**Kick-off: collecting ROV for public aquariums**

Aquarium collecting teams need live animals from deeper than divers can go. They work from small boats with a crew of three or four. We will build them a tethered survey ROV for 500 m, with an electric arm, a suction sampler and a hand-held control box used in the wheelhouse. Plan on five vehicles a year.

What it must do:

- Dive to 500 m in seawater, IP68.
- Run on the boat's existing tether supply: 300 V DC, 2,000 W, one optical fibre.
- Make headway in a 0.5 m/s current.
- Carry a five-axis arm, grip included, that holds 2 kg. It must reach 550 mm from its base axis to the middle of the grip, pick things off the sea bed, and hold objects up to 70 mm across.
- Suck in soft animals up to 50 mm across and bring them up in at least 0.75 litre of their own water. The catch must leave the vehicle without being handled.
- Stop every drive if the link is lost, keep the arm where it is, and float up by itself.

What it must fit:

- A stowage bay 1,700 mm long, 950 mm wide and 750 mm high.
- A single-hook davit that limits us to 90 kg in air.

The teams have no seal workshop, so thrusters should run 300 hours between overhauls. The electronics must come out on deck as one unit.

Works cost should stay under €60,000 per vehicle, without tether and deck gear. Five a year will not pay for much tooling.

We have the usual marine workshop: welding, machining, sheet and tube work. Regular suppliers cover castings, forgings, composites, moulded plastics and rubber, gears, printing, glass, coatings and circuit boards.

## Design

**What 500 metres and a 90 kg hook ask for**

At 500 m the pressure is 1,025 × 9.81 × 500 = 5.0 MPa. Whatever keeps its air must resist that, so I keep few air spaces and let the rest flood. A vehicle near the davit's limit must displace nearly its own mass: about 80 litres.

**Two floats above, one hull between**

One large hull could give all the lift, but its lift would then sit close to the weight and the vehicle would roll easily. I put two tube floats high and wide, 690 mm apart, with a smaller electronics hull between them and the arm's foot and the lead trim weights below.

For the same lift, foam blocks at 350 kg/m³ would save about 3.5 kg over tube floats. They need shaping and a skin, though, and the cost aim favours sawn 6061 tube with turned, welded caps. Each float is 130 mm across and displaces 17.6 litres. Its 5 mm wall buckles at 2E(t/D)³/(1−ν²) = 9.9 MPa on the mean diameter, with E = 68.9 GPa and ν = 0.33. A 4 mm wall would give 4.9 MPa, less than the dive itself.

The hull is 190 × 8 mm tube: 13.1 MPa by the same formula, and 5.0 × 95/8 = 59 MPa hoop stress. Its bow takes a bought acrylic dome rated for 750 m, its stern a turned cap.

**An open frame that floods**

Side hoops, rails and cross tubes are 25 × 2 mm aluminium tube, bent or sawn to fit and TIG welded. Every tube has holes to flood and drain. The sling's pin stands over the centre of gravity. The frame hangs from the hull by two steel straps rated 4 kN each, against 79 × 9.81 = 775 N in all. Bolted lugs back them up.

**Thrusters without a shaft seal**

A rotating seal at 5 MPa is the part that would need the workshop these teams lack. Instead, the motor stays in a dry pod and turns the propeller through a magnetic coupling. A titanium can between the rotors closes the pod with one static O-ring. The coupling slips at about 3 N m; the motor gives 1.7 N m rated and 2.5 N m peak. The wet shaft runs in ceramic bearings.

With a drag coefficient of 1 on the whole front outline, drag at 0.5 m/s is ½ × 1,025 × 0.54 × 0.5² = 69 N. I estimate 80 N from each of the two stern propellers.

The two upright thrusters stand 110 mm behind the centre of gravity. The sampler's tank and its rising hose occupy the place beside the hull amidships, and I give them priority.

**One gearbox for three arm joints**

Yaw, shoulder and elbow could each have their own drive, sized to suit. Three gearboxes, alike but for their output shafts, make fifteen a year from one set of drawings, which the cost aim prefers. Hydraulics would add a power pack, and planetary drives would need brakes to hold the arm without power.

I use a 40:1 worm stage behind a 50:1 gearmotor. The shoulder is the worst case: 2 × 9.81 × 0.485 = 9.5 N m from the load, plus about 12 N m from the arm itself in air, by estimate. The joint is rated 25 N m, or 25/0.030 = 830 N at the wheel's teeth. At 15°/s that is 6.5 W of output from a 30 W motor, which leaves room for a worm's friction. The 3.9° lead angle holds the arm at a friction above tan 3.9° × cos 20° = 0.064, helped by the gearmotor's drag.

The wheel is bronze on a hardened worm, and the stainless shafts drive their links by hexagons. Cases are milled 6061, hard anodised and oil filled. A spring-loaded compensator matches the oil to the sea, so their walls carry no depth pressure.

**Wrist and hand**

A load held 50 mm off the wrist's axis needs 2 × 9.81 × 0.05 = 1 N m, and the wrist gives 3 N m. The jaw motor sits inside the hollow spindle and turns an M8 screw. Its nut spreads four links that close the claws. The screw locks itself, so the grip survives a power cut. The claw tips open about 80 mm.

**A catch that stays in its water**

The pump draws through the tank, so animals never meet the impeller. The hose line is nowhere narrower than 58 mm. Inside the tank a standpipe takes the water off through a sieve near its top. On the tank's axis it would leave only 43 mm beside it, so it stands 8 mm off and ends 51 mm under the lid: a 50 mm animal passes over it and down one side. The sieve's 32 holes of 5 mm open 628 mm², against 380 mm² in the pump's outlet. Below the sieve, 72.5 mm of water stays in a 130 mm bore around a 44 mm pipe: 0.85 litre.

Three rods hold the tank together as a canister 180 mm high. The port rails leave 190 mm between them, so it slides out sideways after three thumb screws are removed. Things the arm picks up go into a clear-walled basket at the port bow.

**Power, heat and leads**

Two converters share the 300 V: 1,500 W at 48 V for thrusters and pump, 500 W at 24 V for arm, lamps and control. A thruster fault therefore leaves control and video alive. Their 90 W of loss, 139 W at peak, would pass poorly through the hull's air, so they sit on a solid aluminium bridge screwed to the rear cap, which the sea cools.

The arm's wires run in oil-filled hoses that cross each joint near its axis or in a loose bight. The arm's and the depth probe's leads are tied to the aft cross tubes, too short to reach a propeller.

**Made in fives**

Nothing needs a die or a mould of its own. Tubes are sawn and coped, saddles are laser cut and rolled, and round parts are turned. The hand box is a printed ASA shell, because a moulded one would carry its tool over five boxes a year. Titanium is bought only for the four coupling cans. Domes, worms, wheels, motors, pump, propellers and connectors are bought.

Welded frames are painted, arm housings are hard anodised, and zinc anodes protect what the coats miss.

**Assembly and service**

The frame is welded and painted first. The hull goes in with its electronics, then the pump, the thrusters, the complete arm, the lamps and basket, the floats, and the sampler's tank and hose. Oil filling and trimming in water come last.

For service the dome comes off, two plugs are pulled behind it, the leads on the rear cap are unplugged, and the earth strap and the cap's clamping ring are unscrewed. The rear cap then draws the whole electronics tray out aft. Each thruster opens at four M4 screws.

**Check against the brief**

- 500 m and IP68: not yet shown. The margins above are for round tubes at full wall; ovality, thin walls, the rear cap and the coupling cans are still to be worked out. Pressure test to follow.
- Supply: met at the vehicle, with one fibre. At peak the two converters give 48 × 26.5 + 24 × 13.7 = 1,601 W and draw 5.8 A, or 1,740 W of 2,000 W. Whether the tether's loss fits in the other 260 W is to be asked of the buyer.
- 0.5 m/s current: 160 N estimated against 69 N leaves 91 N for the tether, whose drag is to be worked out from its diameter and length, then tested.
- Arm: five axes, 2 kg within the joint rating at 21.5 of 25 N m; the claws' hold on it is still to be calculated. Reach to mid-grip is 138 + 190 + 180 + 115 = 623 mm against 550 mm: met. The shoulder is 105 mm above the floor, so it reaches the sea bed: met.
- 70 mm objects: met, at about 80 mm.
- 50 mm animals: met for room. The hose line passes 58 mm, and the tank leaves 140 − 89 = 51 mm over the standpipe and 65 + 8 − 22 = 51 mm on one side of it. Suction is to be tested.
- 0.75 litre: met when level, at 0.85 litre less 0.07 for a round 50 mm animal; the loss from leaning on the hook must be found. The catch leaves in its canister.
- Link loss: a watchdog stops the drives. Worms and screw hold the three joints and the grip, while the wrist's roll has only its gearmotor's drag, to be worked out against 1 N m; all to be tested.
- Floating up: about 2 N of lift by estimate, to be set by trimming in water and tested. Missed with more than about 0.2 kg of wet weight in grip and basket together, because the claws stay shut. The three lead trim weights must hang on a release, pinned on deck, that drops them clear of the port shoe when link or power fails: 3 × 1.1 × (1 − 1.025/11.3) = 3.0 kg in water, against 2 kg in the grip and a limit of 0.5 kg wet in the basket. The vehicle then rises leaning towards the arm. Still to be worked out are the latch, its lead, since all 15 connectors on the hull are taken, and the way down, since 26 mm of each weight hangs over the shoe.
- Bay: met, at about 1,520 × 825 × 655 mm with hose and stowed arm, in 1,700 × 950 × 750 mm.
- Mass: an estimated 79 kg, and 79 + 0.9 + 2 = 82 kg with the tank's water and a 2 kg load. That is too near 90 kg to call met before weighing.
- 300 hours: bearing and gearhead life to be calculated, then tested.
- Electronics as one unit: met.
- Cost: not costed, which must be done before release. The shared gearbox, tube floats and tool-free processes serve it.

These weak spots stay open:

- Full vertical thrust pitches the vehicle about 17°, by estimate, because those thrusters sit aft.
- A 2 kg wet weight at full reach puts the nose about 20° down. The teams must be asked if they can work at either angle.
- The raised arm can swing only a few degrees outboard before it meets the starboard float. The controller limits this; there are no hard stops, so one must be added.
- The elbow's hexagons have about ±0.6° of play.
- The hand box has no seal under its panel and must stay under cover.

Two changes are not yet in the model that follows, and they hold up its release:

- the release for the trim weights
- a stop between the raised arm and the float

design.py (build123d, millimetres) builds the pieces and their assembly, and ends with product, the parts list, where each made piece names the folder of its shop programs. Its other words: bodies: what moves as one, the first standing still; joins: how the copies of a body hold; joints: a tree, each at 0 in the pose drawn; stops: copies that meet at the end of a range; loops: pins that close a linkage; couples: gears, screws, belts and cables; cables: drawn only; order: each copy with the way it comes from, and how far; show: about six seconds of the product at work; beside: lies by the product; yearly: how many are made in a year; spec: the ratings, loads, sizes and flows of such a product; drives: what moves each axis; tools: tool points with their payload. Part 1 of 6:

FILE: design.py
"""Tethered survey ROV for 500 m, with a five-axis electric arm, a suction sampler and its hand box. The bow is +x, starboard -y."""
from collections import defaultdict
from math import acos, asin, atan2, cos, degrees, hypot, pi, radians, sin, tan

from build123d import *


# ---------------------------------------------------------------- standards
PORT, BIG_PORT = 11.11, 12.7  # 7/16-20 and 1/2-20 UNF, the threads of bulkhead connectors and hose fittings
PORT_RINGS, PORT_CORD, PORT_GROOVE = {PORT: 12.5, BIG_PORT: 14}, 1.8, 1.4  # each fitting seals on the flat face by an O-ring in its shoulder
ELBOW_OUTLETS = {"Elbow connector": 10, "Hose elbow": 17}  # above the seat; the taller one swings over the wrist cover's nose
PITCH = {2: 0.4, 3: 0.5, 4: 0.7, 5: 0.8, 6: 1, 8: 1.25, 10: 0.75, PORT: 1.27, 12: 1, BIG_PORT: 1.27, 16: 1.5, 22: 1}
CLEAR = {2: 2.4, 3: 3.4, 4: 4.5, 5: 5.5, 6: 6.6, 8: 9}
CAP_HEAD = {2: (3.8, 1.5), 3: (5.5, 2.5), 4: (7, 3), 5: (8.5, 4), 6: (10, 5), 8: (13, 6)}  # ISO 4762: head, key
LOCK_NUT = {4: (7, 3.2, 5), 5: (8, 4.7, 6.2), 6: (10, 5.2, 7), 8: (13, 6.8, 9.2)}  # ISO 10511: flats, hexagon's height, height
BEARINGS = {"6903": (17, 21.2, 30, 7), "7000": (10, 13.5, 26, 8), "6800": (10, 12.9, 19, 5), "6804": (20, 23.8, 32, 7)}
XH_PITCH, VH_PITCH = 2.5, 3.96  # JST sockets
GROOVE_W, GROOVE_DROP = 2.65, 3.3  # for 2 mm O-ring cord: width, and bore less root diameter
SLIP = 0.06  # comes off spigots and journals
LEAD_IN = 0.5
GRIND = 0.1  # left a side on seal tracks
SEAL_LEAD = 0.75, 2  # drop and length of the 20 degree cone over which a lip seal slides onto its track, or an O-ring into its bore
MOTOR_SHAFT_D, MOTOR_KEY, MOTOR_KEYWAY_TO, SET_SCREW_L = 6, 2, 4, 3  # DIN 6885 keys 2 x 2 carry the motors' torque
# Most seats of bearings and seals in metal stand at their nominal size: k5 and N7 where they are pressed, h6 and H7 where they slide
# Screws without a lock nut go in with medium thread locker, which also parts stainless steel from aluminium

# ---------------------------------------------------------------- frame
TUBE_D, STRUT_D, TUBE_WALL = 25, 20, 2
SIDE_Y = 345
AFT_POST_X, MID_POST_X, FORE_POST_X = -612, -150, 330
SKID_Z, LOW_RAIL_Z, STERN_TUBE_Z, MID_RAIL_Z = 15.5, 130, 195, 345
SKID_BEND, SKID_CLIP_XS, SKID_CLIP_SCREWS = 100, (-475, -255, -35, 185), [(0, -25), (0, 25)]
SHOE_W, SHOE_T, SHOE_TIP = 70, 3, 6
FORE_TUBE_X = 180
STRUT_XS = (-440, 90)
CROSS_TUBE_XS = [x + (TUBE_D + STRUT_D) / 2 for x in STRUT_XS]
RAIL_BOLT_XS, CROSS_BOLT_YS = (170, 280), (70, 150)
SADDLE_T, SADDLE_SPAN = 3, 130
LONG_SADDLE, SHORT_SADDLE, FORE_SADDLE_X = 220, 62, 240
CRADLE_L, CRADLE_SHIFT, LINER_T = 54, 11, 2
KEEL_XS, KEEL_T, KEEL_DROP = [x + CRADLE_SHIFT - CRADLE_L / 2 for x in STRUT_XS], 8, 111
BAND_W, BAND_T, TIE_W = 9, 0.8, 5
STRAP_W, STRAP_T, STRAP_SHIFT = 20, 1, 22
DRAIN_D, VENT_DROP, DRAIN_RISE = 4, 7, 22  # every tube floods and drains: a hole this far under its top, and one this far from the tube that it stands on
SKID_DRAIN_XS, SKID_DRAIN_LEAN = (-365, 140), 45  # they open above the shoe
TRIM_XS, TRIM_D, TRIM_L, TRIM_SEAT = (-568, -512, -456), 53, 46, 4
LAMP_TIE_YS, HOSES_TIE_X, RAIL_TAPES = (-24, -81, -91, -172), 197, {"Pale tape": (-131, 45), "Red tape": (18, 20)}
BUNDLE_TIES, POST_BAND_Z = ((-395, -335, 193), (-273, -335, 181)), 436
TRANSPONDER_LEAN, ARM_LEAD_D, PROBE_LEAD_D = 68, 10, 6
# Ties on the aft cross tubes leave the arm's and the probe's leads too short to reach a propeller
ARM_LEAD_TIES, PROBE_LEAD_TIE = [(AFT_POST_X, -70, STERN_TUBE_Z), (CROSS_TUBE_XS[0], -120, LOW_RAIL_Z)], (CROSS_TUBE_XS[0], -30, LOW_RAIL_Z)
CROSS_STUB_Y, CROSS_STUB_D, CROSS_STUB_L = -180, 12, 14

# ---------------------------------------------------------------- floats
FLOAT_D, FLOAT_WALL, FLOAT_L = 130, 5, 1240
FLOAT_AFT_X, FLOAT_Z = -645, 520
FLOAT_BORE = FLOAT_D - 2 * FLOAT_WALL
FLOAT_SPIGOT, FLOAT_HOLLOW, FLOAT_PORT_Z = 8, 58, 64
FLOAT_BAND_XS = (-592, -198, -169, 199)
SADDLE_PLAY = 0.15
SADDLE_R = FLOAT_D / 2 + SADDLE_PLAY + SADDLE_T
POST_TOP = FLOAT_Z - SADDLE_R
HOOP_PATH = [(AFT_POST_X, 0, POST_TOP), (AFT_POST_X, 0, SKID_Z), (FORE_POST_X, 0, SKID_Z), (FORE_POST_X, 0, POST_TOP)]

# ---------------------------------------------------------------- hull
HULL_D, HULL_WALL, HULL_Z = 190, 8, 335
HULL_AFT_X, HULL_FORE_X, COLLAR_L, HULL_BORE = -540, 195, 70, HULL_D - 2 * HULL_WALL
FLANGE_D, FLANGE_T, FLANGE_PCD, FLANGE_SCREWS, THROAT_D = 220, 15, 206, 12, 150
SEAT_D, SEAT_H, THROAT_L, THROAT_LEAD, SEAT_EDGE = 172, 2.8, 10, 1, 0.3  # throats, seats and flange faces are finished after welding
WELD_BEVEL, WELD_LAND, PILOT_L, PILOT_BORE, PILOT_PLAY = 50, 1, 8, 168, 0.6  # the girth joint
COLLAR_RECESS_ZS = (-67, -64, -22, -19)
DOME_R, DOME_WALL, DOME_RIM_D = 86, 10.8, 186
CUSHION_T, CUSHION_GAP = 2, 1.7  # rubber between the ring and the dome's rim
RING_T, CAP_T, CAP_SPIGOT, CAP_PLAY = 20, DOME_WALL + CUSHION_GAP, 12, 0.12  # 150 H8/e8
EARTH_STUD, LUG_TAG_T = (24, -6), 0.8
BOND_R, BOND_ANGLE, BOND_DEPTH = 50, -105, 12.5  # the studs of the earth strap from the rear cap to the hull
TOP_PORT_XS, TOP_PORT_LEAN = (92, 58, -20, -385), 22
CAP_PORTS = [(-16, 18)] + [(50 * cos(radians(a)), 50 * sin(radians(a))) for a in range(-10, 200, 40)]  # tether, arm motors and five more
CAP_VENT, CAP_DRAW_HOLES = (16, 18), [(-55, -34), (55, -34)]  # over the spigot, where 10 of metal stays under them
LUG_T, LUG_GAP, LUG_PIN_X, LUG_PIN_Z = 8, 16, -40, 470  # the sling's pin stands over the centre of gravity
SLING_SPLICE, SLING_WAY = (-330, 46, 557), (1, -0.38, -0.04)
MID_BAND_XS = (-205, -170)
CRADLE_R = HULL_D / 2 + LINER_T
STRUT_L = hypot(SIDE_Y, HULL_Z - SKID_Z) - CRADLE_R - SADDLE_T
TRAY_W, TRAY_T, TRAY_DROP, TRAY_L = 90, 2, 58, 720
TRAY_X = HULL_AFT_X - SEAT_H + CAP_SPIGOT
BRIDGE_L, BRIDGE_W, BRIDGE_H, BRIDGE_FOOT_W, BRIDGE_FOOT_T = 194, 64, 30, 86, 12
BRIDGE_SCREWS, TRAY_SCREWS = [(y, z) for y in (-37.5, 37.5) for z in (9, 25)], [(x, y) for x in (40, 180) for y in (-12, 12)]
BRICKS, BRICK_W, BRICK_H = {"Thrust converter": (73, 117), "Tool converter": (164, 58)}, 61, 22  # middle and length of a full and a half brick
RUNNER_W, RUNNER_T, RUNNER_SCREW_XS = 12, 6, (30, 250, 478, 670)
RUNNER_Y = round(((THROAT_D / 2 - 0.2) ** 2 - (TRAY_DROP + RUNNER_T) ** 2) ** 0.5 - RUNNER_W / 2, 1)
MODULE_XS = {"Fan": [228], "Thruster driver": [282 + 27 * k for k in range(5)], "Fibre converter": [442]}
MODULE_SCREW_Y, LEAK_PROBE_X = 20, 135
BOARD_L, BOARD_W, BOARD_T, BOARD_X, STANDOFF_L, SOCKET_H = 170, 84, 1.6, 575, 8, 8
SOCKETS = {"supply": (-78, -3), "link": (-78, 15), "drivers": (-78, -26), "feedback": (12, 35), "tilt": (44, 35), "leak": (62, 35), "fan": (-38, 11)}
INSTRUMENT_SOCKETS = {"sounder": (74, -12), "camera": (74, 12), "probe": (74, 0)}
MOTOR_SOCKETS, LAMP_SOCKETS = [(x, -35) for x in (-58, -38, -18, 18, 38, 58)], [(-68 + 12 * k, 35) for k in range(4)]
BOARD_HOLES = [(x, y) for x in (-80, 0, 80) for y in (-34, 34)]
TILT_X = HULL_FORE_X + SEAT_H - TRAY_X
FORK_W, FORK_T, FORK_SCREWS = 70, 4, [(x, y) for x in (-40, -20) for y in (-12, 12)]
CAMERA_W, CAMERA_H, CAMERA_SCREWS = 42, 44, [(x, y) for x in (-12, 12) for y in (-8, 8)]
CAMERA_BIGHT = [(466, 10, 78), (535, 8, 98), (605, 4, 82), (655, 0, 63)]  # on the tray
TILT_EARS, TILT_HUB_SCREWS = [(0, -15), (0, 15)], [(0, -8), (0, 8)]
CAMERA_CRADLE_T, TILT_HUB_D, TILT_HUB_T, TILT_FLAT = 3, 24, 6, 2.5
ROOF_SOCKET_X, ROOF_SOCKET_Z, ROOF_PLUG_Y = -10, 54, 14  # from the tilt axis
SONAR_X, SONAR_POST_L = -30, 45

# ---------------------------------------------------------------- thrusters
POD_D, POD_L, POD_BORE, POD_BORE_L, POD_PCD = 70, 205, 54, 180, 62
POD_RECESS_D, POD_RECESS_ZS = 62, (-22, -26, -100, -104)  # lightens the wall round the gearhead
POD_SADDLE_L, POD_BAND_STEP = 48, 18
POD_SPANNER_ZS, POD_ANODE_Z, POD_ANODE_T, THRUST_MOTOR_L = (-148, -166, -184), -120, 6.5, 135
CONE_FLANGE_Z, CONE_END = 12, 73
CAN_FLANGE, CAN_SPIGOT, CAN_ROOM, HEAT_SLEEVE_L, HEAT_SLEEVE_Z = 4, 12, 36, 30, -106
PROP_D, PROP_PITCH, PROP_Z, PROP_END = 180, 130, 90, 106
PROP_BEARING_ZS, ROTOR_PIN_Z, DRIVE_PIN_Z, ABUTMENT_D = (53, 68), 47.5, 80, 12.8  # the abutments touch the inner rings only
PROP_COLLAR_D, PROP_SEAT_Z, PROP_WASHER_T, PROP_THREAD_Z, PROP_SHAFT_END = 24, 77, 2, 104, 134
PROP_PIN_SEAT = 2.98  # a press fit for ISO 2338 3 m6 pins
PROP_HUB_D, SPINNER_ROOM, SPINNER_TIP = 34, 12, 150
PROP_NECK_D, SPINNER_LOCK_Z, SPINNER_LOCK_L, LOCK_GROOVE_W = 6.2, 129, 10, 4
THRUST_PLATE_T, THRUST_PLATE_SCREWS, THRUST_MOTOR_SCREWS = 4, [(-22, 0), (22, 0)], [(0, -13), (0, 13)]
STERN_Y, STERN_PROP_X, STERN_STUB_X = 215, -600, -475
HEAVE_Y, HEAVE_PROP_Z = 180, 450
GUARD_R, GUARD_WIRE, GUARD_ZS, GUARD_HUB_T = 105, 4, (80, 104), 2
SPOKE_PATH, SPOKE_BEND = [(29, 0, 16), (42, 0, 16), (GUARD_R - GUARD_WIRE, 0, 75), (GUARD_R - GUARD_WIRE, 0, 108)], 8
GUARD_HOOP_R, GUARD_HOOP_D, GUARD_HOOP_Y = 100, 8, 155
STAY_D, STAY_BEND, STAY_FOOT_T, STAY_FOOT_Z, STAY_SPREAD = 6, 15, 3, 445, 35

# ---------------------------------------------------------------- arm
YAW_X, YAW_Y, SHOULDER_Z = 343, -233, 105
SHOULDER_OUT, UPPER_ARM, FOREARM, WRIST_OFFSET, CLAW_TIP = 138, 190, 180, 12, 150
YAW, PITCH_UP, ELBOW_BEND, ROLL = 8, 80, 18, 40
COLUMN_W, COLUMN_BORE, COLUMN_Z, COLUMN_TOP = 55, 49, 40, 226
MOUNT_X, MOUNT_Y, MOUNT_L, MOUNT_W = 387, -340, 86, 104
MOUNT_T, PAD_T, BASE_T = 6, 6, 10
MOUNT_BOLTS = [(x, y) for x in (-32, 32) for y in (-42, 42)]
BASE_Z = COLUMN_TOP + MOUNT_T + PAD_T
BRACE_T, BRACE_BOLT_Z, BRACE_SCREW_X = 4, 304, 420
# One worm gearbox serves yaw, shoulder and elbow: output along z, worm along x. Its teeth carry 830 N at 25 N m and 1330 N at 40 N m
MODULE, WHEEL_TEETH, WORM_D, WHEEL_FACE, BACKLASH = 1.5, 40, 22, 15, 0.12
WHEEL_R, WORM_LEAD = MODULE * WHEEL_TEETH / 2, pi * MODULE
WORM_Y, WORM_TIP, WORM_ROOT = WHEEL_R + WORM_D / 2, WORM_D + 2 * MODULE, WORM_D - 2.4 * MODULE
WORM_THREAD, WORM_NECK, WORM_END, WORM_SOCKET, WORM_FLOAT = 14, 14, -36, 21, 0.05
WORM_JOURNAL, _, WORM_BORE, WORM_BEARING_W = BEARINGS["7000"]
CASE_R, CASE_FACE, CASE_TOP, CASE_HALF, CASE_SPLIT = 41, 49, 63, 27, 22
CASE_BORE, CASE_ROOM, COVER_PCD, COVER_RING_Z = 66, 13, 74, 17.5
CASE_FEET = [(x, y) for x in (-32, 32) for y in (-22, 22)]
LINK_SCREWS, BACK_SCREWS = [(y, z) for y in (-10, 5) for z in (-10, 10)], [(x, z) for x in (17, 33) for z in (-16, 16)]
CAN_SCREWS = [(x, y) for x in (-18, 18) for y in (-18, 18)]
DISC_D, DISC_T, MOTOR_CAN_L, JOINT_MOTOR_L = 36, 5, 98, 72
JOINT_MOTOR_SCREWS, DISC_DOWEL, DISC_WIRES, DISC_OIL = [(0, -11), (0, 11)], (15.5, 0), (-12.8, -9), (-12.8, 9)
DISC_DOWEL_SEAT = 1.98  # a press fit for an ISO 2338 2 m6 pin
POT_SCREWS = [(-22, 0), (0, -22)]
FENDER_T, FENDER_SCREWS = 2, [(x, y) for x in (-17, 17) for y in (-17, 17)]
SHAFT_D, JOURNAL_D, SHAFT_HEX, HEX_TIP_D, KEY_W, KEY_L, KEY_SEAT, KEYWAY_TO = 17, 20, 14, 15.5, 5, 20, 3, 10.8
HEX_PLAY = 0.08  # comes off the shafts' hexagons, across the flats
JOINT_BEARING_Z, CASE_SEAL, COVER_SEAL = CASE_ROOM + 7, (SHAFT_D, 25, 5), (JOURNAL_D, 28, 4)
CIRCLIP_GROOVE_D, CIRCLIP_GROOVE_W, CIRCLIP_T = 16.2, 1.1, 1  # DIN 471 17 x 1
WHEEL_HUB_D, WHEEL_HUB_END, WIPER_FLAT, WIPER_FLAT_L = 26, CIRCLIP_T - CASE_ROOM, 12, 4.5
FILL_HEAD_D, FILL_HEAD_H = 9, 3
BLEED_L, BLEED_SEAT_D = 4, 7
YAW_CASE_Z = BASE_Z - CASE_HALF
TURRET_TOP, TURRET_T, TURRET_PAD = 145, 30, 12
HUB_D, HUB_PCD, HUB_FLANGE_T = 50, 38, 8
PLATE_T, UPPER_HALF, FORE_HALF, WASHER_T = 8, 28, 37, 4
SHOULDER_Y = UPPER_HALF + PLATE_T + HUB_FLANGE_T + 1 + CASE_HALF  # the shoulder's gearbox stands inboard of the arm's foot
BLOCK_L = 30
BLOCK_END = UPPER_ARM - CASE_FACE
BLOCK_SCREWS = [(BLOCK_END - x, z) for x in (7, 23) for z in (-9, 4)]
# The wrist: z along the forearm from the elbow, y toward its back
WRIST_START, WRIST_FLOOR, WRIST_FACE, WRIST_COVER_T, GASKET_GAP = 56, 60, 125, 9, 0.8
WRIST_DEPTH, WRIST_MID, WRIST_ROOM_W, WRIST_ROOM_L = 66, 9, 46, 56
WRIST_SIDE_SCREWS = [(z, y) for z in (74, 102) for y in (-12, 9, 30)]
WRIST_COVER_SCREWS = [(x, WRIST_MID + y) for x in (-31, 31) for y in (-27, 27)]
WRIST_PORTS, WRIST_PILLARS, PILLAR_L, WRIST_PLATE_T = [(-17, 28), (17, 28)], [(-14, 18), (14, 18)], 12, 3  # ports behind the spindle, not beside it
SPUR_MODULE, SPINDLE_TEETH, PINION_TEETH, SPUR_Z, SPUR_FACE = 0.8, 40, 20, 118, 6
PINION_HUB_D, PINION_HUB_L, PINION_GRUB = 12, 4.5, -2.2
PINION_Y = SPUR_MODULE * (SPINDLE_TEETH + PINION_TEETH) / 2
WRIST_MOTOR_SCREWS = [(-8.5, 0), (8.5, 0)]
STEP_PLATE_T, STEP_FLOOR, SPINDLE_FLOAT, WIRE_WAY = 14, 6, 0.3, 2.5
SPINDLE_TAIL = WRIST_FLOOR + STEP_FLOOR + SPINDLE_FLOAT
SPINDLE_D, SPINDLE_BODY_D, SPINDLE_NOSE_D, SOCKET = 20, 23.5, 18, 12
JAW_MOTOR_Z, JAW_MOTOR_L, JAW_GRUB_Z, JAW_SEAL_Z = 150, 62, 104, 176
SPINDLE_TRACK_END, SPINDLE_OIL_D, SPINDLE_OIL_ZS, SPINDLE_BLEED_Z = 153, 3.2, (85, 112), 158
SLIP_RING_Z, SLIP_RING_L, SLIP_STEM_D, SLIP_STEM_SEAT = 67, 15, 5, 4.8
WRIST_BEARING_SEAT = BEARINGS["6804"][2] - 0.02  # its press fit alone keeps the bearings in the cover
HOME_Z, HOME_SWITCH_T, HOME_MAGNET_D, HOME_MAGNET_T = 107.5, 5, 2.5, 2
# The gripper: z from the palm's underside
PALM_BASE, PALM_HALF, CHEEK_IN, CHEEK_OUT, PALM_SCREW_Z = 18, 21, 14.2, 20, 4
CLAW_PIVOT, CLAW_TAIL, NUT_PIN = (14, 68), (30, 51), (9, 38)  # wide open, link and tail stop 36 degrees short of a straight line
NUT_H, NUT_HALF, CLAW_T, JAW_LINK_T = 9, 6, 5, 2.5
JAW_LINK_L = hypot(CLAW_TAIL[0] - NUT_PIN[0], CLAW_TAIL[1] - NUT_PIN[1])
JAW_STROKE = NUT_PIN[1] - NUT_H / 2 - PALM_BASE
BUFFER_T, STOP_SLEEVE_D, STOP_SLEEVE_L = 3, 14, 28  # the nut's soft stops
FORK_FLOOR, JAW_THREAD, JAW_STOP_Z = PALM_BASE - BUFFER_T, 24, NUT_PIN[1] + (NUT_H + STOP_SLEEVE_D) / 2
PIVOT_BUSH_D, PIVOT_BUSH_L, PIVOT_SEAT = 5.5, 5, 5.47
CLAW_PIVOTS = [(side * CLAW_PIVOT[0], CLAW_PIVOT[1]) for side in (-1, 1)]
PALM_EDGE = [(PALM_HALF, 10), (33, 40, 0, 10), (33, 54, 0, 10), (20, 77, 0, 6)]
CHEEK_COVER_T, CHEEK_SCREWS = 3, [(x, z) for x in (-26, 26) for z in (40, 54)]
HAND_ANODE_T, HAND_ANODE_Z = 5, 32
HAND_ANODE_SCREWS = [(x, HAND_ANODE_Z) for x in (-12, 12)]
JUNCTION_D, JUNCTION_BORE, JUNCTION_L, JUNCTION_PCD, JUNCTION_LID = 60, 46, 100, 53, 5
JUNCTION_PORT_PCD, JUNCTION_FEET, JUNCTION_BLEED = 24, [(13, -10), (13, 10)], (-17.5, 0)
JUNCTION_PLUG_ANGLE, JUNCTION_PLUG_END = -30, 11
ARM_JUNCTION_AT, RAIL_JUNCTION_X = (35, 5), -20

# ---------------------------------------------------------------- sampler and basket
CHAMBER_X, CHAMBER_Y, CHAMBER_D, CHAMBER_BORE, CHAMBER_L = -8, 205, 140, 130, 160
CHAMBER_END_D, CHAMBER_END_T, TIE_PCD, TIE_D = 168, 10, 154, 8  # shut, it is 180 high, and passes between the port rails
LID_BORE, SPIGOT_FLANGE_D, SPIGOT_FLANGE_T, SPIGOT_PLUG_L, SPIGOT_SCREWS = 66, 116, 6, 10, [(-50, 0), (50, 0)]
CLEAT_D, CLEAT_HEAD_D, CLEAT_HEAD_T, CLEAT_PLAY, CLEAT_ANGLES = 14, 28, 5, 0.2, (90, 225, 315)  # the first is the clamp
CLINCH_HOLE = 6.4  # for M5 clinch nuts
SHELF_Z, SHELF_T, INLET_D, PUMP_PCD = LOW_RAIL_Z + TUBE_D / 2, 5, 40, 84
STANDPIPE_D, STANDPIPE_L, STANDPIPE_SOCKET, STANDPIPE_ROWS = 44, 106, 17, (92, 99)  # 0.85 l of seawater stays round the catch on deck
STANDPIPE_SHIFT = 8  # off the chamber's axis: leaves 51 on one side, as over its top
HOSE_BORE, HOSE_ROOT, HOSE_D, HOSE_PITCH, CUFF = 65, 69, 76, 13, 22
HOSE_ON_FLOAT, HOSE_BAND_XS, HOSE_TIE_XS = (250, 561), (520, 556), (612, 655)
COUPLING_AT, COUPLING_WAY, COUPLING_L = Vector(118, 256, 609), Vector(1, -0.02, -0.14).normalized(), 90
COUPLING_D, COUPLING_BORE, COUPLING_TIE_ZS = 74, 58, (71, 84)
AIR_VENT_Z, AIR_VENT_WALL, AIR_VENT_SEAT_D, FLAP_D, FLAP_Z = 12.5, 6, 20, 10, 5.5
NOZZLE_AT, NOZZLE_WAY, SLEEVE_D, SLEEVE_L, TIP_L = Vector(754, 304, 397), Vector(-101, -140, -345).normalized(), 70, 228, 160
SPECIMEN_AT = Vector(654, 191, 305)
HANDLE_PATH, HANDLE_D, HANDLE_TIES = [(37, 0, 100), (37, 0, 122), (66, 0, 122), (66, 0, 204), (37, 0, 204), (37, 0, 226)], 4, (108, 218)
SLEEVE_CORD_ANGLES, HOSE_CORD_AT = (55, 175, 295), (370, 251, 573)
BASKET_AFT, BASKET_IN, BASKET_OUT = CROSS_TUBE_XS[1] + TUBE_D / 2, 33, SIDE_Y - TUBE_D / 2
BASKET_IN_X, BASKET_OUT_X, BASKET_Z, BASKET_H, PANE = 330, 522, 57, 126, 5
CORNER_T, CORNER_ZS, CORNER_SCREWS = 3, (15, 63, 111), (20, 36)
BAG_TIE_X, BAG_TIE_Y, BAG_TIE_DROP = 322, 222, 8
APRON_T, APRON_HOLE_D, APRON_HOLE_PITCH, APRON_HEM = 2, 4, 10, 6
PANEL_T, ANODE_AT, ANODE_BOLTS = 6, (202, 186), [(-42, 22), (42, 22)]

# ---------------------------------------------------------------- lamps and hand box
CLAMP_L, CLAMP_H, CLAMP_T, CLAMP_BOLTS = 56, 20, 20, [(-20, 0), (20, 0)]
LAMP_D, LAMP_HEAD_D, LAMP_NECK, LAMP_FACE, LAMP_PCD = 55, 72, 120, 126, 64
LAMP_BORE, LAMP_SEAT_D, LAMP_SEAT_H, GLASS_D, GLASS_T = 36, 44, 1.6, 54, 10
LAMP_X, LAMP_SHELF_Z, LAMP_CLAMP_Z, BRACKET_T, HOLDER_W = 410, 366, 398, 4, 80
PORT_LAMP_TOE = -50
BOX_W, BOX_L, BOX_H, BOX_WALL, BOX_PANEL_T = 160, 142, 70, 4, 3
BOX_EDGE, BOX_LEAN, COIL_AT, COIL_R = (649, -337), 45, (612, -335), 120
BOX_SCREWS = [(x, y) for x in (-68, 68) for y in (-59, 0, 59)] + [(0, -59)]
PANEL_SLOTS, PANEL_SLOT_L, PANEL_SLOT_W = [(-46, -59), (46, -59), (46, 59)], 32, 2.2  # as narrow as the laser cuts
STICKS, KEYPAD_AT, KEYPAD_SCREWS = [(-42, -30), (42, -30)], (30, 28), [(-30, 0), (30, 0)]
GREEN_BUTTONS, WHITE_BUTTONS = [(-50, 26), (-22, 26), (-36, 38), (-36, 14)], [(2, 0), (2, -46)]
KNOBS, GLAND_Z = [(-40, 28), (35, 22)], 20
BOX_HANDLE_PATH = [(-55, BOX_L / 2, 38), (-55, BOX_L / 2 + 42, 38), (55, BOX_L / 2 + 42, 38), (55, BOX_L / 2, 38)]

X, Y, Z = Vector(1, 0, 0), Vector(0, 1, 0), Vector(0, 0, 1)
UP = (Align.CENTER, Align.CENTER, Align.MIN)
CUT = Mode.SUBTRACT
SIDES = (-1, 1)
MIDDLE = [(0, 0)]


# ================================================================ features
def face(origin, normal=Z, across=None):
    """A work plane by its outward normal."""
    normal = Vector(normal).normalized()
    across = Vector(across) if across is not None else (Y if abs(normal.X) > 0.9 else X)
    return Plane(Vector(origin), x_dir=across - normal * across.dot(normal), z_dir=normal)


def top(z):
    return face((0, 0, z))


def under(z):
    return face((0, 0, z), -Z)


def polar(r, angle):
    return r * cos(radians(angle)), r * sin(radians(angle))


def circle_of(pcd, count, start=0):
    return [polar(pcd / 2, start + 360 * k / count) for k in range(count)]


def shifted(spots, by):
    return [(x + by[0], y + by[1]) for x, y in spots]


def places(plane, spots=MIDDLE):
    return [plane.location * Pos(*spot) for spot in spots]


def outline(plane, *corners):
    """A closed sketch through corners (u, v), (u, v, chamfer) or (u, v, 0, radius)."""
    with BuildSketch(mode=Mode.PRIVATE) as sketch:
        with BuildLine():
            Polyline(*[corner[:2] for corner in corners], close=True)
        make_face()
        for u, v, *edge in corners:
            if edge:
                vertex = sketch.vertices().sort_by_distance((u, v, 0))[0]
                chamfer(vertex, edge[0]) if edge[0] else fillet(vertex, edge[1])
    return plane * sketch.sketch_local


def turned(*corners, mode=Mode.ADD):
    """Revolves a half section about z; its corners are (diameter, z), with a chamfer or radius as for an outline."""
    revolve(outline(Plane.XZ, *[(d / 2, *rest) for d, *rest in corners]), Axis.Z, mode=mode)


def slab(plane, thickness, *corners, mode=Mode.ADD):
    extrude(outline(plane, *corners), thickness, dir=plane.z_dir, mode=mode)


def block(plane, length, width, height, radius=0, spots=MIDDLE, mode=Mode.ADD):
    with BuildSketch(plane, mode=Mode.PRIVATE) as sketch:
        with Locations(*spots):
            RectangleRounded(length, width, radius) if radius else Rectangle(length, width)
    extrude(sketch.sketch, height, dir=plane.z_dir, mode=mode)


def boss(plane, d, height, spots=MIDDLE, mode=Mode.ADD):
    with Locations(*places(plane, spots)):
        Cylinder(d / 2, height, align=UP, mode=mode)


def hexagon(plane, flats, height, mode=Mode.ADD):
    with BuildSketch(plane, mode=Mode.PRIVATE) as sketch:
        RegularPolygon(flats / 2, 6, major_radius=False)
    extrude(sketch.sketch, height, dir=plane.z_dir, mode=mode)


def bored(plane, d, depth, spots=MIDDLE):
    """Through or flat-bottomed holes, down from a face."""
    boss(plane.offset(-depth), d, depth, spots, CUT)


def drilled(plane, d, depth, spots=MIDDLE):
    """Blind holes that end in the drill's point."""
    bored(plane, d, depth, spots)
    with Locations(*[at * Rot(180, 0, 0) for at in places(plane.offset(-depth), spots)]):
        Cone(d / 2, 0, d / 2 / tan(radians(59)), align=UP, mode=CUT)


def tap_drill(m):
    return round(m - PITCH[m] + 0.02, 1)


def tapped(plane, m, depth, spots=MIDDLE):
    """Blind threads; the tap drill runs two and a half pitches further."""
    drilled(plane, tap_drill(m), depth + 2.5 * PITCH[m], spots)
    bored(plane, m, depth, spots)


def counterbored(plane, m, depth, sunk, spots=MIDDLE):
    bored(plane, CLEAR[m], depth, spots)
    bored(plane, CAP_HEAD[m][0] + 0.5, sunk, spots)


def countersunk(plane, m, depth, spots=MIDDLE, deeper=0):
    """For ISO 10642 heads."""
    bored(plane, CLEAR[m], depth, spots)
    with Locations(*[at * Rot(180, 0, 0) for at in places(plane, spots)]):
        Cone(1.12 * m + deeper, m / 2, 0.62 * m + deeper, align=UP, mode=CUT)


def groove(bore, z, play=SLIP):
    """The corners, in rising z, of an O-ring groove in a spigot for that bore."""
    low, high = z - GROOVE_W / 2, z + GROOVE_W / 2
    return [(bore - play, low), (bore - GROOVE_DROP, low), (bore - GROOVE_DROP, high), (bore - play, high)]


def bent_line(corners, radius):
    with BuildLine(mode=Mode.PRIVATE) as line:
        FilletPolyline(*corners, radius=radius)
    return line.wire()


def swept(path, d, wall=0):
    with BuildSketch(face(path @ 0, path % 0), mode=Mode.PRIVATE) as sketch:
        Circle(d / 2)
        if wall:
            Circle(d / 2 - wall, mode=CUT)
    sweep(sketch.sketch, path)


def folded(plane, width, t, *corners, radius=0):
    """A strip of thickness t along a middle line through corners, half its width to each side. The inside radius is t unless given."""
    line = bent_line([plane.from_local_coords(corner) for corner in corners], (radius or t) + t / 2)
    with BuildSketch(face(line @ 0, line % 0, plane.z_dir), mode=Mode.PRIVATE) as sketch:
        Rectangle(width, t)
    sweep(sketch.sketch, line)


def involute_gear(module, teeth):
    """A 20 degree involute outline, with a tooth on +x."""
    pitch_r = module * teeth / 2
    base_r, root_r, tip_r = pitch_r * cos(radians(20)), pitch_r - 1.25 * module, pitch_r + module

    def half_tooth(r):
        slope = acos(min(base_r / r, 1))
        return degrees((pi * module / 2 - BACKLASH) / (2 * pitch_r) + tan(radians(20)) - radians(20) - tan(slope) + slope)

    with BuildSketch(mode=Mode.PRIVATE) as sketch:
        with BuildLine():
            for k in range(teeth):
                middle = 360 * k / teeth
                rise, fall = ([polar(r, middle + side * half_tooth(r)) for r in (root_r, pitch_r, tip_r)] for side in SIDES)
                ThreePointArc(*rise)
                Line(rise[2], fall[2])
                ThreePointArc(*fall)
                Line(fall[0], polar(root_r, middle + 360 / teeth - half_tooth(root_r)))
        make_face()
    return sketch.face()


def ring(d, bore, length):
    with BuildPart() as piece:
        boss(top(0), d, length)
        bored(top(length), bore, length)
    return piece.part


# ================================================================ frame
def make_side_hoop():
    with BuildPart() as piece:
        swept(bent_line(HOOP_PATH, SKID_BEND), TUBE_D, TUBE_WALL)
        bored(face((FORE_POST_X + TUBE_D, 0, BRACE_BOLT_Z), X), CLEAR[5], 2 * TUBE_D)
        for x in SKID_DRAIN_XS:
            bored(face((x, 0, SKID_Z), (0, *polar(1, 90 - SKID_DRAIN_LEAN))), DRAIN_D, TUBE_D)
        for x in (AFT_POST_X, FORE_POST_X):
            bored(face((x, 0, POST_TOP - VENT_DROP), X), DRAIN_D, TUBE_D)
    return piece.part


def skid_shoe(toe_angle):
    """Its origin is on the floor under the skid."""
    r = SKID_BEND + (TUBE_D + SHOE_T) / 2
    tangent = r * tan(radians(toe_angle / 2))
    heel, toe = Vector(AFT_POST_X + SKID_BEND - r, SHOE_T / 2), Vector(FORE_POST_X - SKID_BEND + tangent, SHOE_T / 2)
    with BuildPart() as piece:
        folded(Plane.XZ, SHOE_W, SHOE_T, heel + Y * (r + SHOE_TIP), heel, toe, toe + Vector(polar(tangent + SHOE_TIP, toe_angle)), radius=r - SHOE_T / 2)
        countersunk(under(0), 4, SHOE_T, [spot for x in SKID_CLIP_XS for spot in shifted(SKID_CLIP_SCREWS, (x, 0))])
    return piece.part


def make_starboard_shoe():
    return skid_shoe(72)


def make_port_shoe():
    return skid_shoe(48)  # ends under the basket


def cope_start(d):
    """How far from the other tube's axis a coped end is sawn."""
    return 5 if d == TUBE_D else 8


def coped_tube(d, length, both, holes, hole_d=DRAIN_D, across=()):
    """A tube along z, coped for a frame tube along y at z = 0, or at both ends. Its holes along x, and those across them, let it flood and drain."""
    start = cope_start(d)
    with BuildPart() as piece:
        boss(top(start), d, length - start * (1 + both))
        bored(top(length), d - 2 * TUBE_WALL, length)
        bored(Plane.XZ.offset(d), TUBE_D, 2 * d, [(0, 0), (0, length)][:1 + both])
        bored(Plane.YZ.offset(d), hole_d, 2 * d, [(0, z) for z in holes])
        for z in across:
            bored(Plane.XZ.offset(d), DRAIN_D, 2 * d, [(0, z)])
    return piece.part


def make_side_rail():
    length = FORE_POST_X - AFT_POST_X
    return coped_tube(TUBE_D, length, True, [x - AFT_POST_X for x in RAIL_BOLT_XS + TRIM_XS], CLEAR[5], (DRAIN_RISE, length - DRAIN_RISE))


def rising_tube(d, length):
    return coped_tube(d, length, False, [DRAIN_RISE, length - VENT_DROP])


def make_mid_post():
    return rising_tube(TUBE_D, POST_TOP - MID_RAIL_Z)


def make_lower_cross_tube():
    return coped_tube(TUBE_D, 2 * SIDE_Y, True, [SIDE_Y], across=[2 * SIDE_Y - DRAIN_RISE])


def make_basket_cross_tube():
    with BuildPart() as piece:
        add(make_lower_cross_tube())
        bored(Plane.XZ.offset(TUBE_D), CLEAR[5], 2 * TUBE_D, [(0, SIDE_Y + y) for y in CROSS_BOLT_YS])
    return piece.part


def drained_tube(d, length):
    with BuildPart() as piece:
        add(ring(d, d - 2 * TUBE_WALL, length))
        bored(Plane.YZ.offset(d), DRAIN_D, 2 * d, [(0, length / 2)])
    return piece.part


def make_upper_cross_tube():
    return drained_tube(TUBE_D, 2 * (SIDE_Y - SADDLE_R))


def make_cross_tube_stub():
    return disc(CROSS_STUB_D, CROSS_STUB_L)


def make_hull_strut():
    return rising_tube(STRUT_D, STRUT_L)


def make_stern_stub():
    return coped_tube(STRUT_D, SIDE_Y - STERN_Y - POD_D / 2 - SADDLE_T, False, [45])


def saddle(r, length, t=SADDLE_T):
    """Rolled about z, its middle on +x."""
    with BuildPart() as piece:
        section = outline(Plane.XZ.rotated((0, 0, -SADDLE_SPAN / 2)), (r, -length / 2), (r + t, -length / 2), (r + t, length / 2), (r, length / 2))
        revolve(section, Axis.Z, SADDLE_SPAN)
    return piece.part


def make_long_saddle():
    return saddle(SADDLE_R - SADDLE_T, LONG_SADDLE)


def make_mid_saddle():
    with BuildPart() as piece:
        add(make_long_saddle())
        way = Vector(polar(1, -45))
        countersunk(face(way * (SADDLE_R - SADDLE_T - 0.1), -way, Z), 3, 2 * SADDLE_T, [(side * GUARD_HOOP_R, 0) for side in SIDES], 0.1)
    return piece.part


def make_short_saddle():
    return saddle(SADDLE_R - SADDLE_T, SHORT_SADDLE)


def make_hull_cradle():
    return saddle(CRADLE_R, CRADLE_L)


def make_cradle_liner():
    return saddle(HULL_D / 2, CRADLE_L, LINER_T)


def keel_plate(r):
    """Welded under a round of radius r, whose axis is z. A bolt through each pair locates the hull, and backs up its straps on the sling."""
    with BuildPart() as piece:
        slab(top(0), KEEL_T, (-22, 6 - r), (-10, -KEEL_DROP - 12, 0, 8), (10, -KEEL_DROP - 12, 0, 8), (22, 6 - r))
        bored(top(KEEL_T), 2 * r, KEEL_T)
        bored(top(KEEL_T), CLEAR[8], KEEL_T, [(0, -KEEL_DROP)])
    return piece.part


def make_keel_lug():
    return keel_plate(HULL_D / 2)


def make_cradle_lug():
    return keel_plate(CRADLE_R + SADDLE_T)


def make_pod_saddle():
    return saddle(POD_D / 2, POD_SADDLE_L)


def guard_hoop_line():
    leg = SIDE_Y - SADDLE_R - GUARD_HOOP_Y
    with BuildLine(mode=Mode.PRIVATE) as line:
        Line((-GUARD_HOOP_R, leg), (-GUARD_HOOP_R, 0))
        ThreePointArc((-GUARD_HOOP_R, 0), (0, -GUARD_HOOP_R), (GUARD_HOOP_R, 0))
        Line((GUARD_HOOP_R, 0), (GUARD_HOOP_R, leg))
    return line.wire()


def make_guard_hoop():
    with BuildPart() as piece:
        swept(guard_hoop_line(), GUARD_HOOP_D)
        for end in (0, 1):
            tapped(face(guard_hoop_line() @ end, Y), 3, 8)
    return piece.part


def hoop_stay_line():
    """A vee about the hoop's centre: its bend lies on the stay foot, and its ends butt on the hoop."""
    foot_y = LUG_GAP / 2 + LUG_T + STAY_FOOT_T + STAY_D / 2 - GUARD_HOOP_Y
    meets, tangent = Vector(*polar(GUARD_HOOP_R, STAY_SPREAD - 90)), Vector(*polar(1, STAY_SPREAD))
    apex = Vector(0, foot_y, STAY_FOOT_Z - FLOAT_Z)
    for _ in range(4):
        leg = (meets - apex).normalized()
        apex = Vector(0, foot_y - STAY_BEND * (1 / leg.X - 1) * leg.Y / hypot(leg.Y, leg.Z), apex.Z)
    slant = asin(abs(leg.dot(tangent)))
    end = meets - leg * (GUARD_HOOP_D + STAY_D * sin(slant)) / 2 / cos(slant)
    return bent_line([end, apex, Vector(-end.X, end.Y, end.Z)], STAY_BEND)


def make_hoop_stay():
    with BuildPart() as piece:
        swept(hoop_stay_line(), STAY_D)
    return piece.part


def make_stay_foot():
    with BuildPart() as piece:
        block(top(0), 26, 46, STAY_FOOT_T, 6, [(0, -11)])
        bored(top(STAY_FOOT_T), CLEAR[8], STAY_FOOT_T)
    return piece.part


def make_arm_column():
    with BuildPart() as piece:
        block(top(0), COLUMN_W, COLUMN_W, COLUMN_TOP - COLUMN_Z, 5)
        block(top(0), COLUMN_BORE, COLUMN_BORE, COLUMN_TOP - COLUMN_Z, 2, mode=CUT)
        bored(face((0, COLUMN_W / 2, COLUMN_TOP - COLUMN_Z - 10), Y), DRAIN_D, 3)  # lets the air out
    return piece.part


def mount_plate(t):
    with BuildPart() as piece:
        block(top(0), MOUNT_L, MOUNT_W, t, 4)
        bored(top(t), CLEAR[6], t, MOUNT_BOLTS)
    return piece.part


def make_column_flange():
    return mount_plate(MOUNT_T)


def make_isolating_pad():
    return mount_plate(PAD_T)


CLEATS = [polar((CHAMBER_END_D + CLEAT_D) / 2, angle) for angle in CLEAT_ANGLES]


def make_sampler_shelf():
    fore, out = CROSS_TUBE_XS[1] + 5 - CHAMBER_X, SIDE_Y + 4 - CHAMBER_Y
    with BuildPart() as piece:
        slab(top(0), SHELF_T, (-88, -88, 0, 50), (fore, -88, 0, 5), (fore, out - 30, 0, 5), (fore - 45, out, 0, 5), (-88, out, 0, 5))
        block(top(0), 24, 48, SHELF_T, 6, [(STRUT_XS[1] - CHAMBER_X, 0)], CUT)
        bored(top(SHELF_T), INLET_D, SHELF_T)
        bored(top(SHELF_T), CLINCH_HOLE, SHELF_T, CLEATS)
        bored(top(SHELF_T), 4, SHELF_T, circle_of(PUMP_PCD, 4, 45))
    return piece.part


# ================================================================ floats
def make_float_tube():
    return ring(FLOAT_D, FLOAT_BORE, FLOAT_L)


def make_float_cap():
    """Welded to the tube all round; its short spigot backs the weld, and enters any bore within the tube's tolerance."""
    with BuildPart() as piece:
        Sphere(FLOAT_D / 2, arc_size1=0, align=None)
        turned((0, -FLOAT_SPIGOT), (FLOAT_BORE - 1.5, -FLOAT_SPIGOT, 1), (FLOAT_BORE - 1.5, 0), (0, 0))
        turned((0, -FLOAT_SPIGOT), (115, -FLOAT_SPIGOT), (115, 19), (103, 32), (85, 43), (62, 52),
               (36, FLOAT_HOLLOW - 1), (36, FLOAT_HOLLOW), (0, FLOAT_HOLLOW), mode=CUT)
    return piece.part


def make_float_tail_cap():
    """The welds are leak-tested through its port."""
    with BuildPart() as piece:
        add(make_float_cap())
        boss(top(FLOAT_PORT_Z), FILL_HEAD_D + 1, 2 * FILL_HEAD_H, mode=CUT)
        bored(top(FLOAT_PORT_Z), 5, FLOAT_PORT_Z)
    return piece.part


# ================================================================ hull
def top_ports():
    """The spot faces along the top of the hull, whose axis is x."""
    ways = [Vector(0, side * sin(radians(TOP_PORT_LEAN)), cos(radians(TOP_PORT_LEAN))) for side in SIDES]
    return [face(X * x + way * (HULL_D / 2 - 1), way) for x in TOP_PORT_XS for way in ways]


def make_hull_tube():
    length, start = HULL_FORE_X - HULL_AFT_X - 2 * COLLAR_L, face((HULL_AFT_X + COLLAR_L, 0, 0), X)
    with BuildPart() as piece:
        boss(start, HULL_D, length)
        boss(start, HULL_BORE, length, mode=CUT)
        for port in top_ports():
            boss(port, 20, 2, mode=CUT)
            bored(port, PORT, 2 * HULL_WALL)
    return piece.part


BOND_WAY = Vector(polar(1, BOND_ANGLE))
CAP_BOND, COLLAR_BOND = face(BOND_WAY * BOND_R + Z * CAP_T, Z, Z.cross(BOND_WAY)), face((BOND_WAY * FLANGE_D - Z * FLANGE_T) / 2, BOND_WAY, BOND_WAY.cross(Z))

def make_hull_collar():
    """Its pilot centres it in the tube and backs a single-bevel butt weld through the whole wall. The weld fills the bevel, and is dressed flush."""
    pilot, root, end = HULL_BORE - PILOT_PLAY, HULL_BORE + 2 * WELD_LAND, -COLLAR_L - PILOT_L
    bevel = (HULL_WALL - WELD_LAND) * tan(radians(WELD_BEVEL))
    with BuildPart() as piece:
        turned((PILOT_BORE, end), (pilot, end, 1), (pilot, -COLLAR_L), (root, -COLLAR_L), (HULL_D, bevel - COLLAR_L), (HULL_D, -48), (HULL_D + 8, -44),
               (HULL_D + 8, -FLANGE_T), (FLANGE_D, -FLANGE_T, 1), (FLANGE_D, 0, 1), (SEAT_D, 0), (SEAT_D, SEAT_H, SEAT_EDGE), (THROAT_D, SEAT_H, THROAT_LEAD),
               (THROAT_D, -THROAT_L), (PILOT_BORE, -18), *zip((PILOT_BORE, HULL_BORE, HULL_BORE, PILOT_BORE), COLLAR_RECESS_ZS[::-1]))
        bored(top(0), 5, FLANGE_T, circle_of(FLANGE_PCD, FLANGE_SCREWS))
        tapped(COLLAR_BOND, 5, BOND_DEPTH)
    return piece.part


def make_dome():
    with BuildPart() as piece:
        Sphere(DOME_R, arc_size1=0, align=None)
        boss(top(0), DOME_RIM_D, DOME_WALL)
        Sphere(DOME_R - DOME_WALL, mode=CUT)
    return piece.part


def make_dome_cushion():
    return ring(DOME_RIM_D - 1, 2 * DOME_R + 1, CUSHION_T)


def make_hull_ring():
    rebate, mouth = SEAT_H + CAP_T, 2 * DOME_R + 1
    with BuildPart() as piece:
        turned((DOME_RIM_D + 0.3, 0, LEAD_IN), (FLANGE_D, 0, 1), (FLANGE_D, RING_T, 1.5), (mouth, RING_T, 1), (mouth, rebate), (DOME_RIM_D + 0.3, rebate))
        counterbored(top(RING_T), 5, RING_T, 6, circle_of(FLANGE_PCD, FLANGE_SCREWS))
    return piece.part


def make_rear_cap():
    with BuildPart() as piece:
        turned((0, -CAP_SPIGOT), (THROAT_D - CAP_PLAY, -CAP_SPIGOT, 1), *groove(THROAT_D, -6, CAP_PLAY), (THROAT_D - CAP_PLAY, 0), (DOME_RIM_D - 4, 0),
               (DOME_RIM_D - 4, CAP_T, 1), (0, CAP_T))
        bored(top(CAP_T), PORT, CAP_T + CAP_SPIGOT, [*CAP_PORTS, CAP_VENT])
        bored(top(CAP_T), BIG_PORT, CAP_T + CAP_SPIGOT, [CAP_PORTS[1]])
        tapped(top(CAP_T), 6, 10, CAP_DRAW_HOLES)  # for the anodes, and for the handles that draw the cap
        tapped(under(-CAP_SPIGOT), 5, 10, [(y, TRAY_DROP - z) for y, z in BRIDGE_SCREWS])
        tapped(face((*EARTH_STUD, -CAP_SPIGOT), -Z), 4, 9)
        tapped(CAP_BOND, 5, BOND_DEPTH)
    return piece.part


def make_lifting_lug():
    """Its origin is the sling's pin; the guard hoops' stays are bolted to its tail."""
    foot, stay = HULL_Z + HULL_D / 2 - LUG_PIN_Z - 0.3, MID_POST_X - LUG_PIN_X
    with BuildPart() as piece:
        slab(top(0), LUG_T, (stay - 13, foot), (24, foot), (13, 14, 0, 12), (-13, 14, 0, 12), (-30, -24, 0, 12), (stay + 24, -24, 0, 12), (stay + 13, 14, 0, 12), (stay - 13, 14, 0, 12))
        bored(top(LUG_T), CLEAR[8], LUG_T, [(0, 0), (stay, 0)])
    return piece.part


def make_heave_stub():
    return drained_tube(STRUT_D, HEAVE_Y - (HULL_D + POD_D) / 2 - SADDLE_T)


def make_sonar_post():
    with BuildPart() as piece:
        boss(top(0), 28, SONAR_POST_L)
        tapped(top(SONAR_POST_L), 8, 15)
    return piece.part


def brick_screws(length):
    return [(x * (length - 10) / 2, y * 25.4) for x in SIDES for y in SIDES]


def make_heat_bridge():
    """Leads the converters' 90 W to the rear cap and the sea, through heat paste: their baseplates run about 40 K above the water."""
    edge = [(0, BRIDGE_FOOT_W / 2), (BRIDGE_FOOT_T, BRIDGE_FOOT_W / 2), (BRIDGE_FOOT_T, BRIDGE_W / 2 - 4.5, 0, 4.2), (BRIDGE_FOOT_T + 9, BRIDGE_W / 2 - 4.5, 0, 4.2),
            (BRIDGE_FOOT_T + 18, BRIDGE_W / 2), (BRIDGE_L, BRIDGE_W / 2)]
    with BuildPart() as piece:
        slab(top(TRAY_T), BRIDGE_H, *edge, *[(x, -y, *rest) for x, y, *rest in edge[::-1]])
        bored(Plane.YZ.offset(BRIDGE_FOOT_T), CLEAR[5], BRIDGE_FOOT_T, BRIDGE_SCREWS)
        tapped(under(TRAY_T), 4, 8, TRAY_SCREWS)
        for x, length in BRICKS.values():
            tapped(top(TRAY_T + BRIDGE_H), 3, 9, shifted(brick_screws(length), (x, 0)))
    return piece.part


def make_tray():
    side, half_t, start = (TRAY_W - TRAY_T) / 2, TRAY_T / 2, BRIDGE_FOOT_T + 8
    with BuildPart() as piece:
        folded(Plane.YZ.offset((TRAY_L + start) / 2), TRAY_L - start, TRAY_T, (-side, 16), (-side, half_t), (side, half_t), (side, 16))
        bored(top(TRAY_T), 3.2, TRAY_T, [(x, s * MODULE_SCREW_Y) for xs in MODULE_XS.values() for x in xs for s in SIDES])
        countersunk(top(TRAY_T), 3, TRAY_T, [(x, s * RUNNER_Y) for x in RUNNER_SCREW_XS for s in SIDES])
        bored(top(TRAY_T), 4.2, TRAY_T, shifted(BOARD_HOLES, (BOARD_X, 0)))
        bored(top(TRAY_T), CLEAR[4], TRAY_T, TRAY_SCREWS + shifted(FORK_SCREWS, (TILT_X, 0)))
    return piece.part


def make_tray_runner():
    """Keeps the tray 3 off the throats; its pointed nose finds the bow's."""
    half = RUNNER_W / 2
    with BuildPart() as piece:
        slab(top(-RUNNER_T), RUNNER_T, (20, -half), (TRAY_L - 4, -half), (TRAY_L + 8, -1), (TRAY_L + 8, 1), (TRAY_L - 4, half), (20, half))
        bored(top(0), 3, RUNNER_T, [(x, 0) for x in RUNNER_SCREW_XS])
    return piece.part


def make_control_board():
    with BuildPart() as piece:
        block(top(0), BOARD_L, BOARD_W, BOARD_T)
        bored(top(BOARD_T), 3.2, BOARD_T, BOARD_HOLES)
    return piece.part


def camera_bracket(hand):
    """Its horn stands under the roof of the bow throat, and keeps the tray's free end down."""
    horn = round(((THROAT_D / 2) ** 2 - (FORK_W / 2) ** 2) ** 0.5 - 0.5)
    side, floor = hand * (FORK_W - FORK_T) / 2, TRAY_T - TRAY_DROP
    with BuildPart() as piece:
        folded(Plane.YZ.offset(-15), 80, FORK_T, (3 * hand, floor + FORK_T / 2), (side, floor + FORK_T / 2), (side, horn + 2))
        slab(Plane.XZ.offset(-FORK_W), 2 * FORK_W, (-50, floor), (-10, floor), (-10, floor + 16), (14, -20, 0, 6), (14, 22, 0, 6), (ROOF_SOCKET_X + 6, 22, 0, 4),
             (ROOF_SOCKET_X + 6, horn, 0, 2), (ROOF_SOCKET_X - 6, horn, 0, 2), (-50, 0, 0, 6), mode=Mode.INTERSECT)
        bored(Plane.XZ.offset(FORK_W), 8, 2 * FORK_W)
        bored(Plane.XZ.offset(FORK_W), 3, 2 * FORK_W, TILT_EARS)
        bored(Plane.XZ.offset(FORK_W), CLEAR[3], 2 * FORK_W, [(ROOF_SOCKET_X, ROOF_SOCKET_Z)])
        bored(top(floor + FORK_T), 4, FORK_T, FORK_SCREWS)
    return piece.part


def make_port_camera_bracket():
    return camera_bracket(1)


def make_starboard_camera_bracket():
    return camera_bracket(-1)


def make_camera_cradle():
    t = CAMERA_CRADLE_T
    side, roof = (CAMERA_W + t) / 2, (CAMERA_H + t) / 2
    with BuildPart() as piece:
        folded(Plane.YZ, 64, t, (-side, -14), (-side, roof), (side, roof), (side, -14))
        bored(Plane.XZ.offset(CAMERA_W), 3, 2 * CAMERA_W, TILT_HUB_SCREWS)
        bored(top(roof + t), CLEAR[3], 2 * t, CAMERA_SCREWS)
    return piece.part


def make_tilt_hub():
    """Screwed to the cradle, and locked on its shaft's flat by a set screw."""
    with BuildPart() as piece:
        add(ring(TILT_HUB_D, MOTOR_SHAFT_D, TILT_HUB_T))
        countersunk(top(TILT_HUB_T), 3, TILT_HUB_T, TILT_HUB_SCREWS)
        bored(Plane.YZ.offset(TILT_HUB_D / 2), 3, TILT_HUB_D / 2, [(0, TILT_HUB_T / 2)])
    return piece.part


# ================================================================ thrusters
def make_pod():
    with BuildPart() as piece:
        turned((0, -POD_L), (POD_D, -POD_L, 0, 20), (POD_D, 0, LEAD_IN), (POD_BORE, 0, 1), *zip((POD_BORE, POD_RECESS_D, POD_RECESS_D, POD_BORE), POD_RECESS_ZS),
               (POD_BORE, -POD_BORE_L), (50, -POD_BORE_L), (50, 12 - POD_L), (0, 12 - POD_L))
        bored(under(-POD_L), PORT, 12)
        tapped(top(0), 4, 14, circle_of(POD_PCD, 4))
        tapped(face((POD_D / 2, 0, POD_ANODE_Z), X), 3, 4.3)
        for z in POD_SPANNER_ZS:
            drilled(face((-POD_D / 2, 0, z), -X), 4.5, 2)
    return piece.part


def make_sealing_can():
    with BuildPart() as piece:
        turned((33, -CAN_SPIGOT), (POD_BORE - SLIP, -CAN_SPIGOT, LEAD_IN), *groove(POD_BORE, -5), (POD_BORE - SLIP, 0), (POD_D, 0), (POD_D, CAN_FLANGE),
               (44 - SLIP, CAN_FLANGE), (44 - SLIP, CAN_FLANGE + 2, LEAD_IN), (30, CAN_FLANGE + 2), (30, 39, LEAD_IN), (0, 39), (0, CAN_ROOM), (28, CAN_ROOM), (28, -8), (33, -8))
        bored(top(CAN_FLANGE), CLEAR[4], CAN_FLANGE, circle_of(POD_PCD, 4))
        tapped(under(-CAN_SPIGOT), 3, 7, THRUST_PLATE_SCREWS)
    return piece.part


def make_thruster_motor_plate():
    with BuildPart() as piece:
        add(ring(POD_BORE - 1, 16.2, THRUST_PLATE_T))
        bored(top(THRUST_PLATE_T), CLEAR[3], THRUST_PLATE_T, THRUST_PLATE_SCREWS + THRUST_MOTOR_SCREWS)
    return piece.part


def make_heat_sleeve():
    """Leads the motor's heat to the pod, through a film of heat paste."""
    with BuildPart() as piece:
        turned((35.1, -HEAT_SLEEVE_L), (POD_BORE - 0.3, -HEAT_SLEEVE_L, 1), (POD_BORE - 0.3, 0), (35.1, 0, 0.3))
    return piece.part


def make_tail_cone():
    (inner, outer), seat = PROP_BEARING_ZS, 18.92  # a press fit for 6800 bearings
    with BuildPart() as piece:
        turned((44, CAN_FLANGE, LEAD_IN), (POD_D, CAN_FLANGE), (POD_D, CONE_FLANGE_Z, LEAD_IN), (53, CONE_FLANGE_Z), (53, 44), (32, CONE_END), (seat, CONE_END, 0.3),
               (seat, outer), (16, outer), (16, inner + 5), (seat, inner + 5), (seat, inner, 0.3), (28, inner), (44, 45))
        bored(top(CONE_FLANGE_Z), CLEAR[4], CONE_FLANGE_Z, circle_of(POD_PCD, 4))
        for way in map(Vector, circle_of(2, 4, 45)):  # the cone floods, drains and is rinsed through these, not through the bearings
            bored(face(way * POD_D / 2 + Z * (CAN_FLANGE + CONE_FLANGE_Z) / 2, way), DRAIN_D, POD_D / 4)
        bored(Plane.YZ.offset(POD_D / 2), DRAIN_D, POD_D, [(0, ROTOR_PIN_Z)])  # for the punch that drives the rotor's pin
    return piece.part


def make_propeller_shaft():
    """The nut clamps the hub on the collar, 9 MPa at 5 N m, so the pin carries torque alone and the bearings only thrust."""
    neck = PROP_THREAD_Z - 3
    with BuildPart() as piece:
        turned((0, 41), (10, 41, LEAD_IN), (10, CONE_END), (ABUTMENT_D, CONE_END), (ABUTMENT_D, CONE_END + 1), (PROP_COLLAR_D, CONE_END + 1), (PROP_COLLAR_D, PROP_SEAT_Z),
               (10, PROP_SEAT_Z), (10, neck, LEAD_IN), (PROP_NECK_D, neck), (PROP_NECK_D, PROP_THREAD_Z), (8, PROP_THREAD_Z), (8, PROP_SHAFT_END, 1), (0, PROP_SHAFT_END))
        add(Pos(0, 0, SPINNER_LOCK_Z - LOCK_GROOVE_W / 2) * ring(10, PROP_NECK_D, LOCK_GROOVE_W), mode=CUT)
        bored(Plane.YZ.offset(10), PROP_PIN_SEAT, 20, [(0, ROTOR_PIN_Z), (0, DRIVE_PIN_Z)])
    return piece.part


SPACER_Z = PROP_BEARING_ZS[0] + BEARINGS["6800"][3]


def make_shaft_spacer():
    """Between the inner rings: it backs the aft one while the shaft is pressed in."""
    return ring(ABUTMENT_D, 10.2, PROP_BEARING_ZS[1] - SPACER_Z)
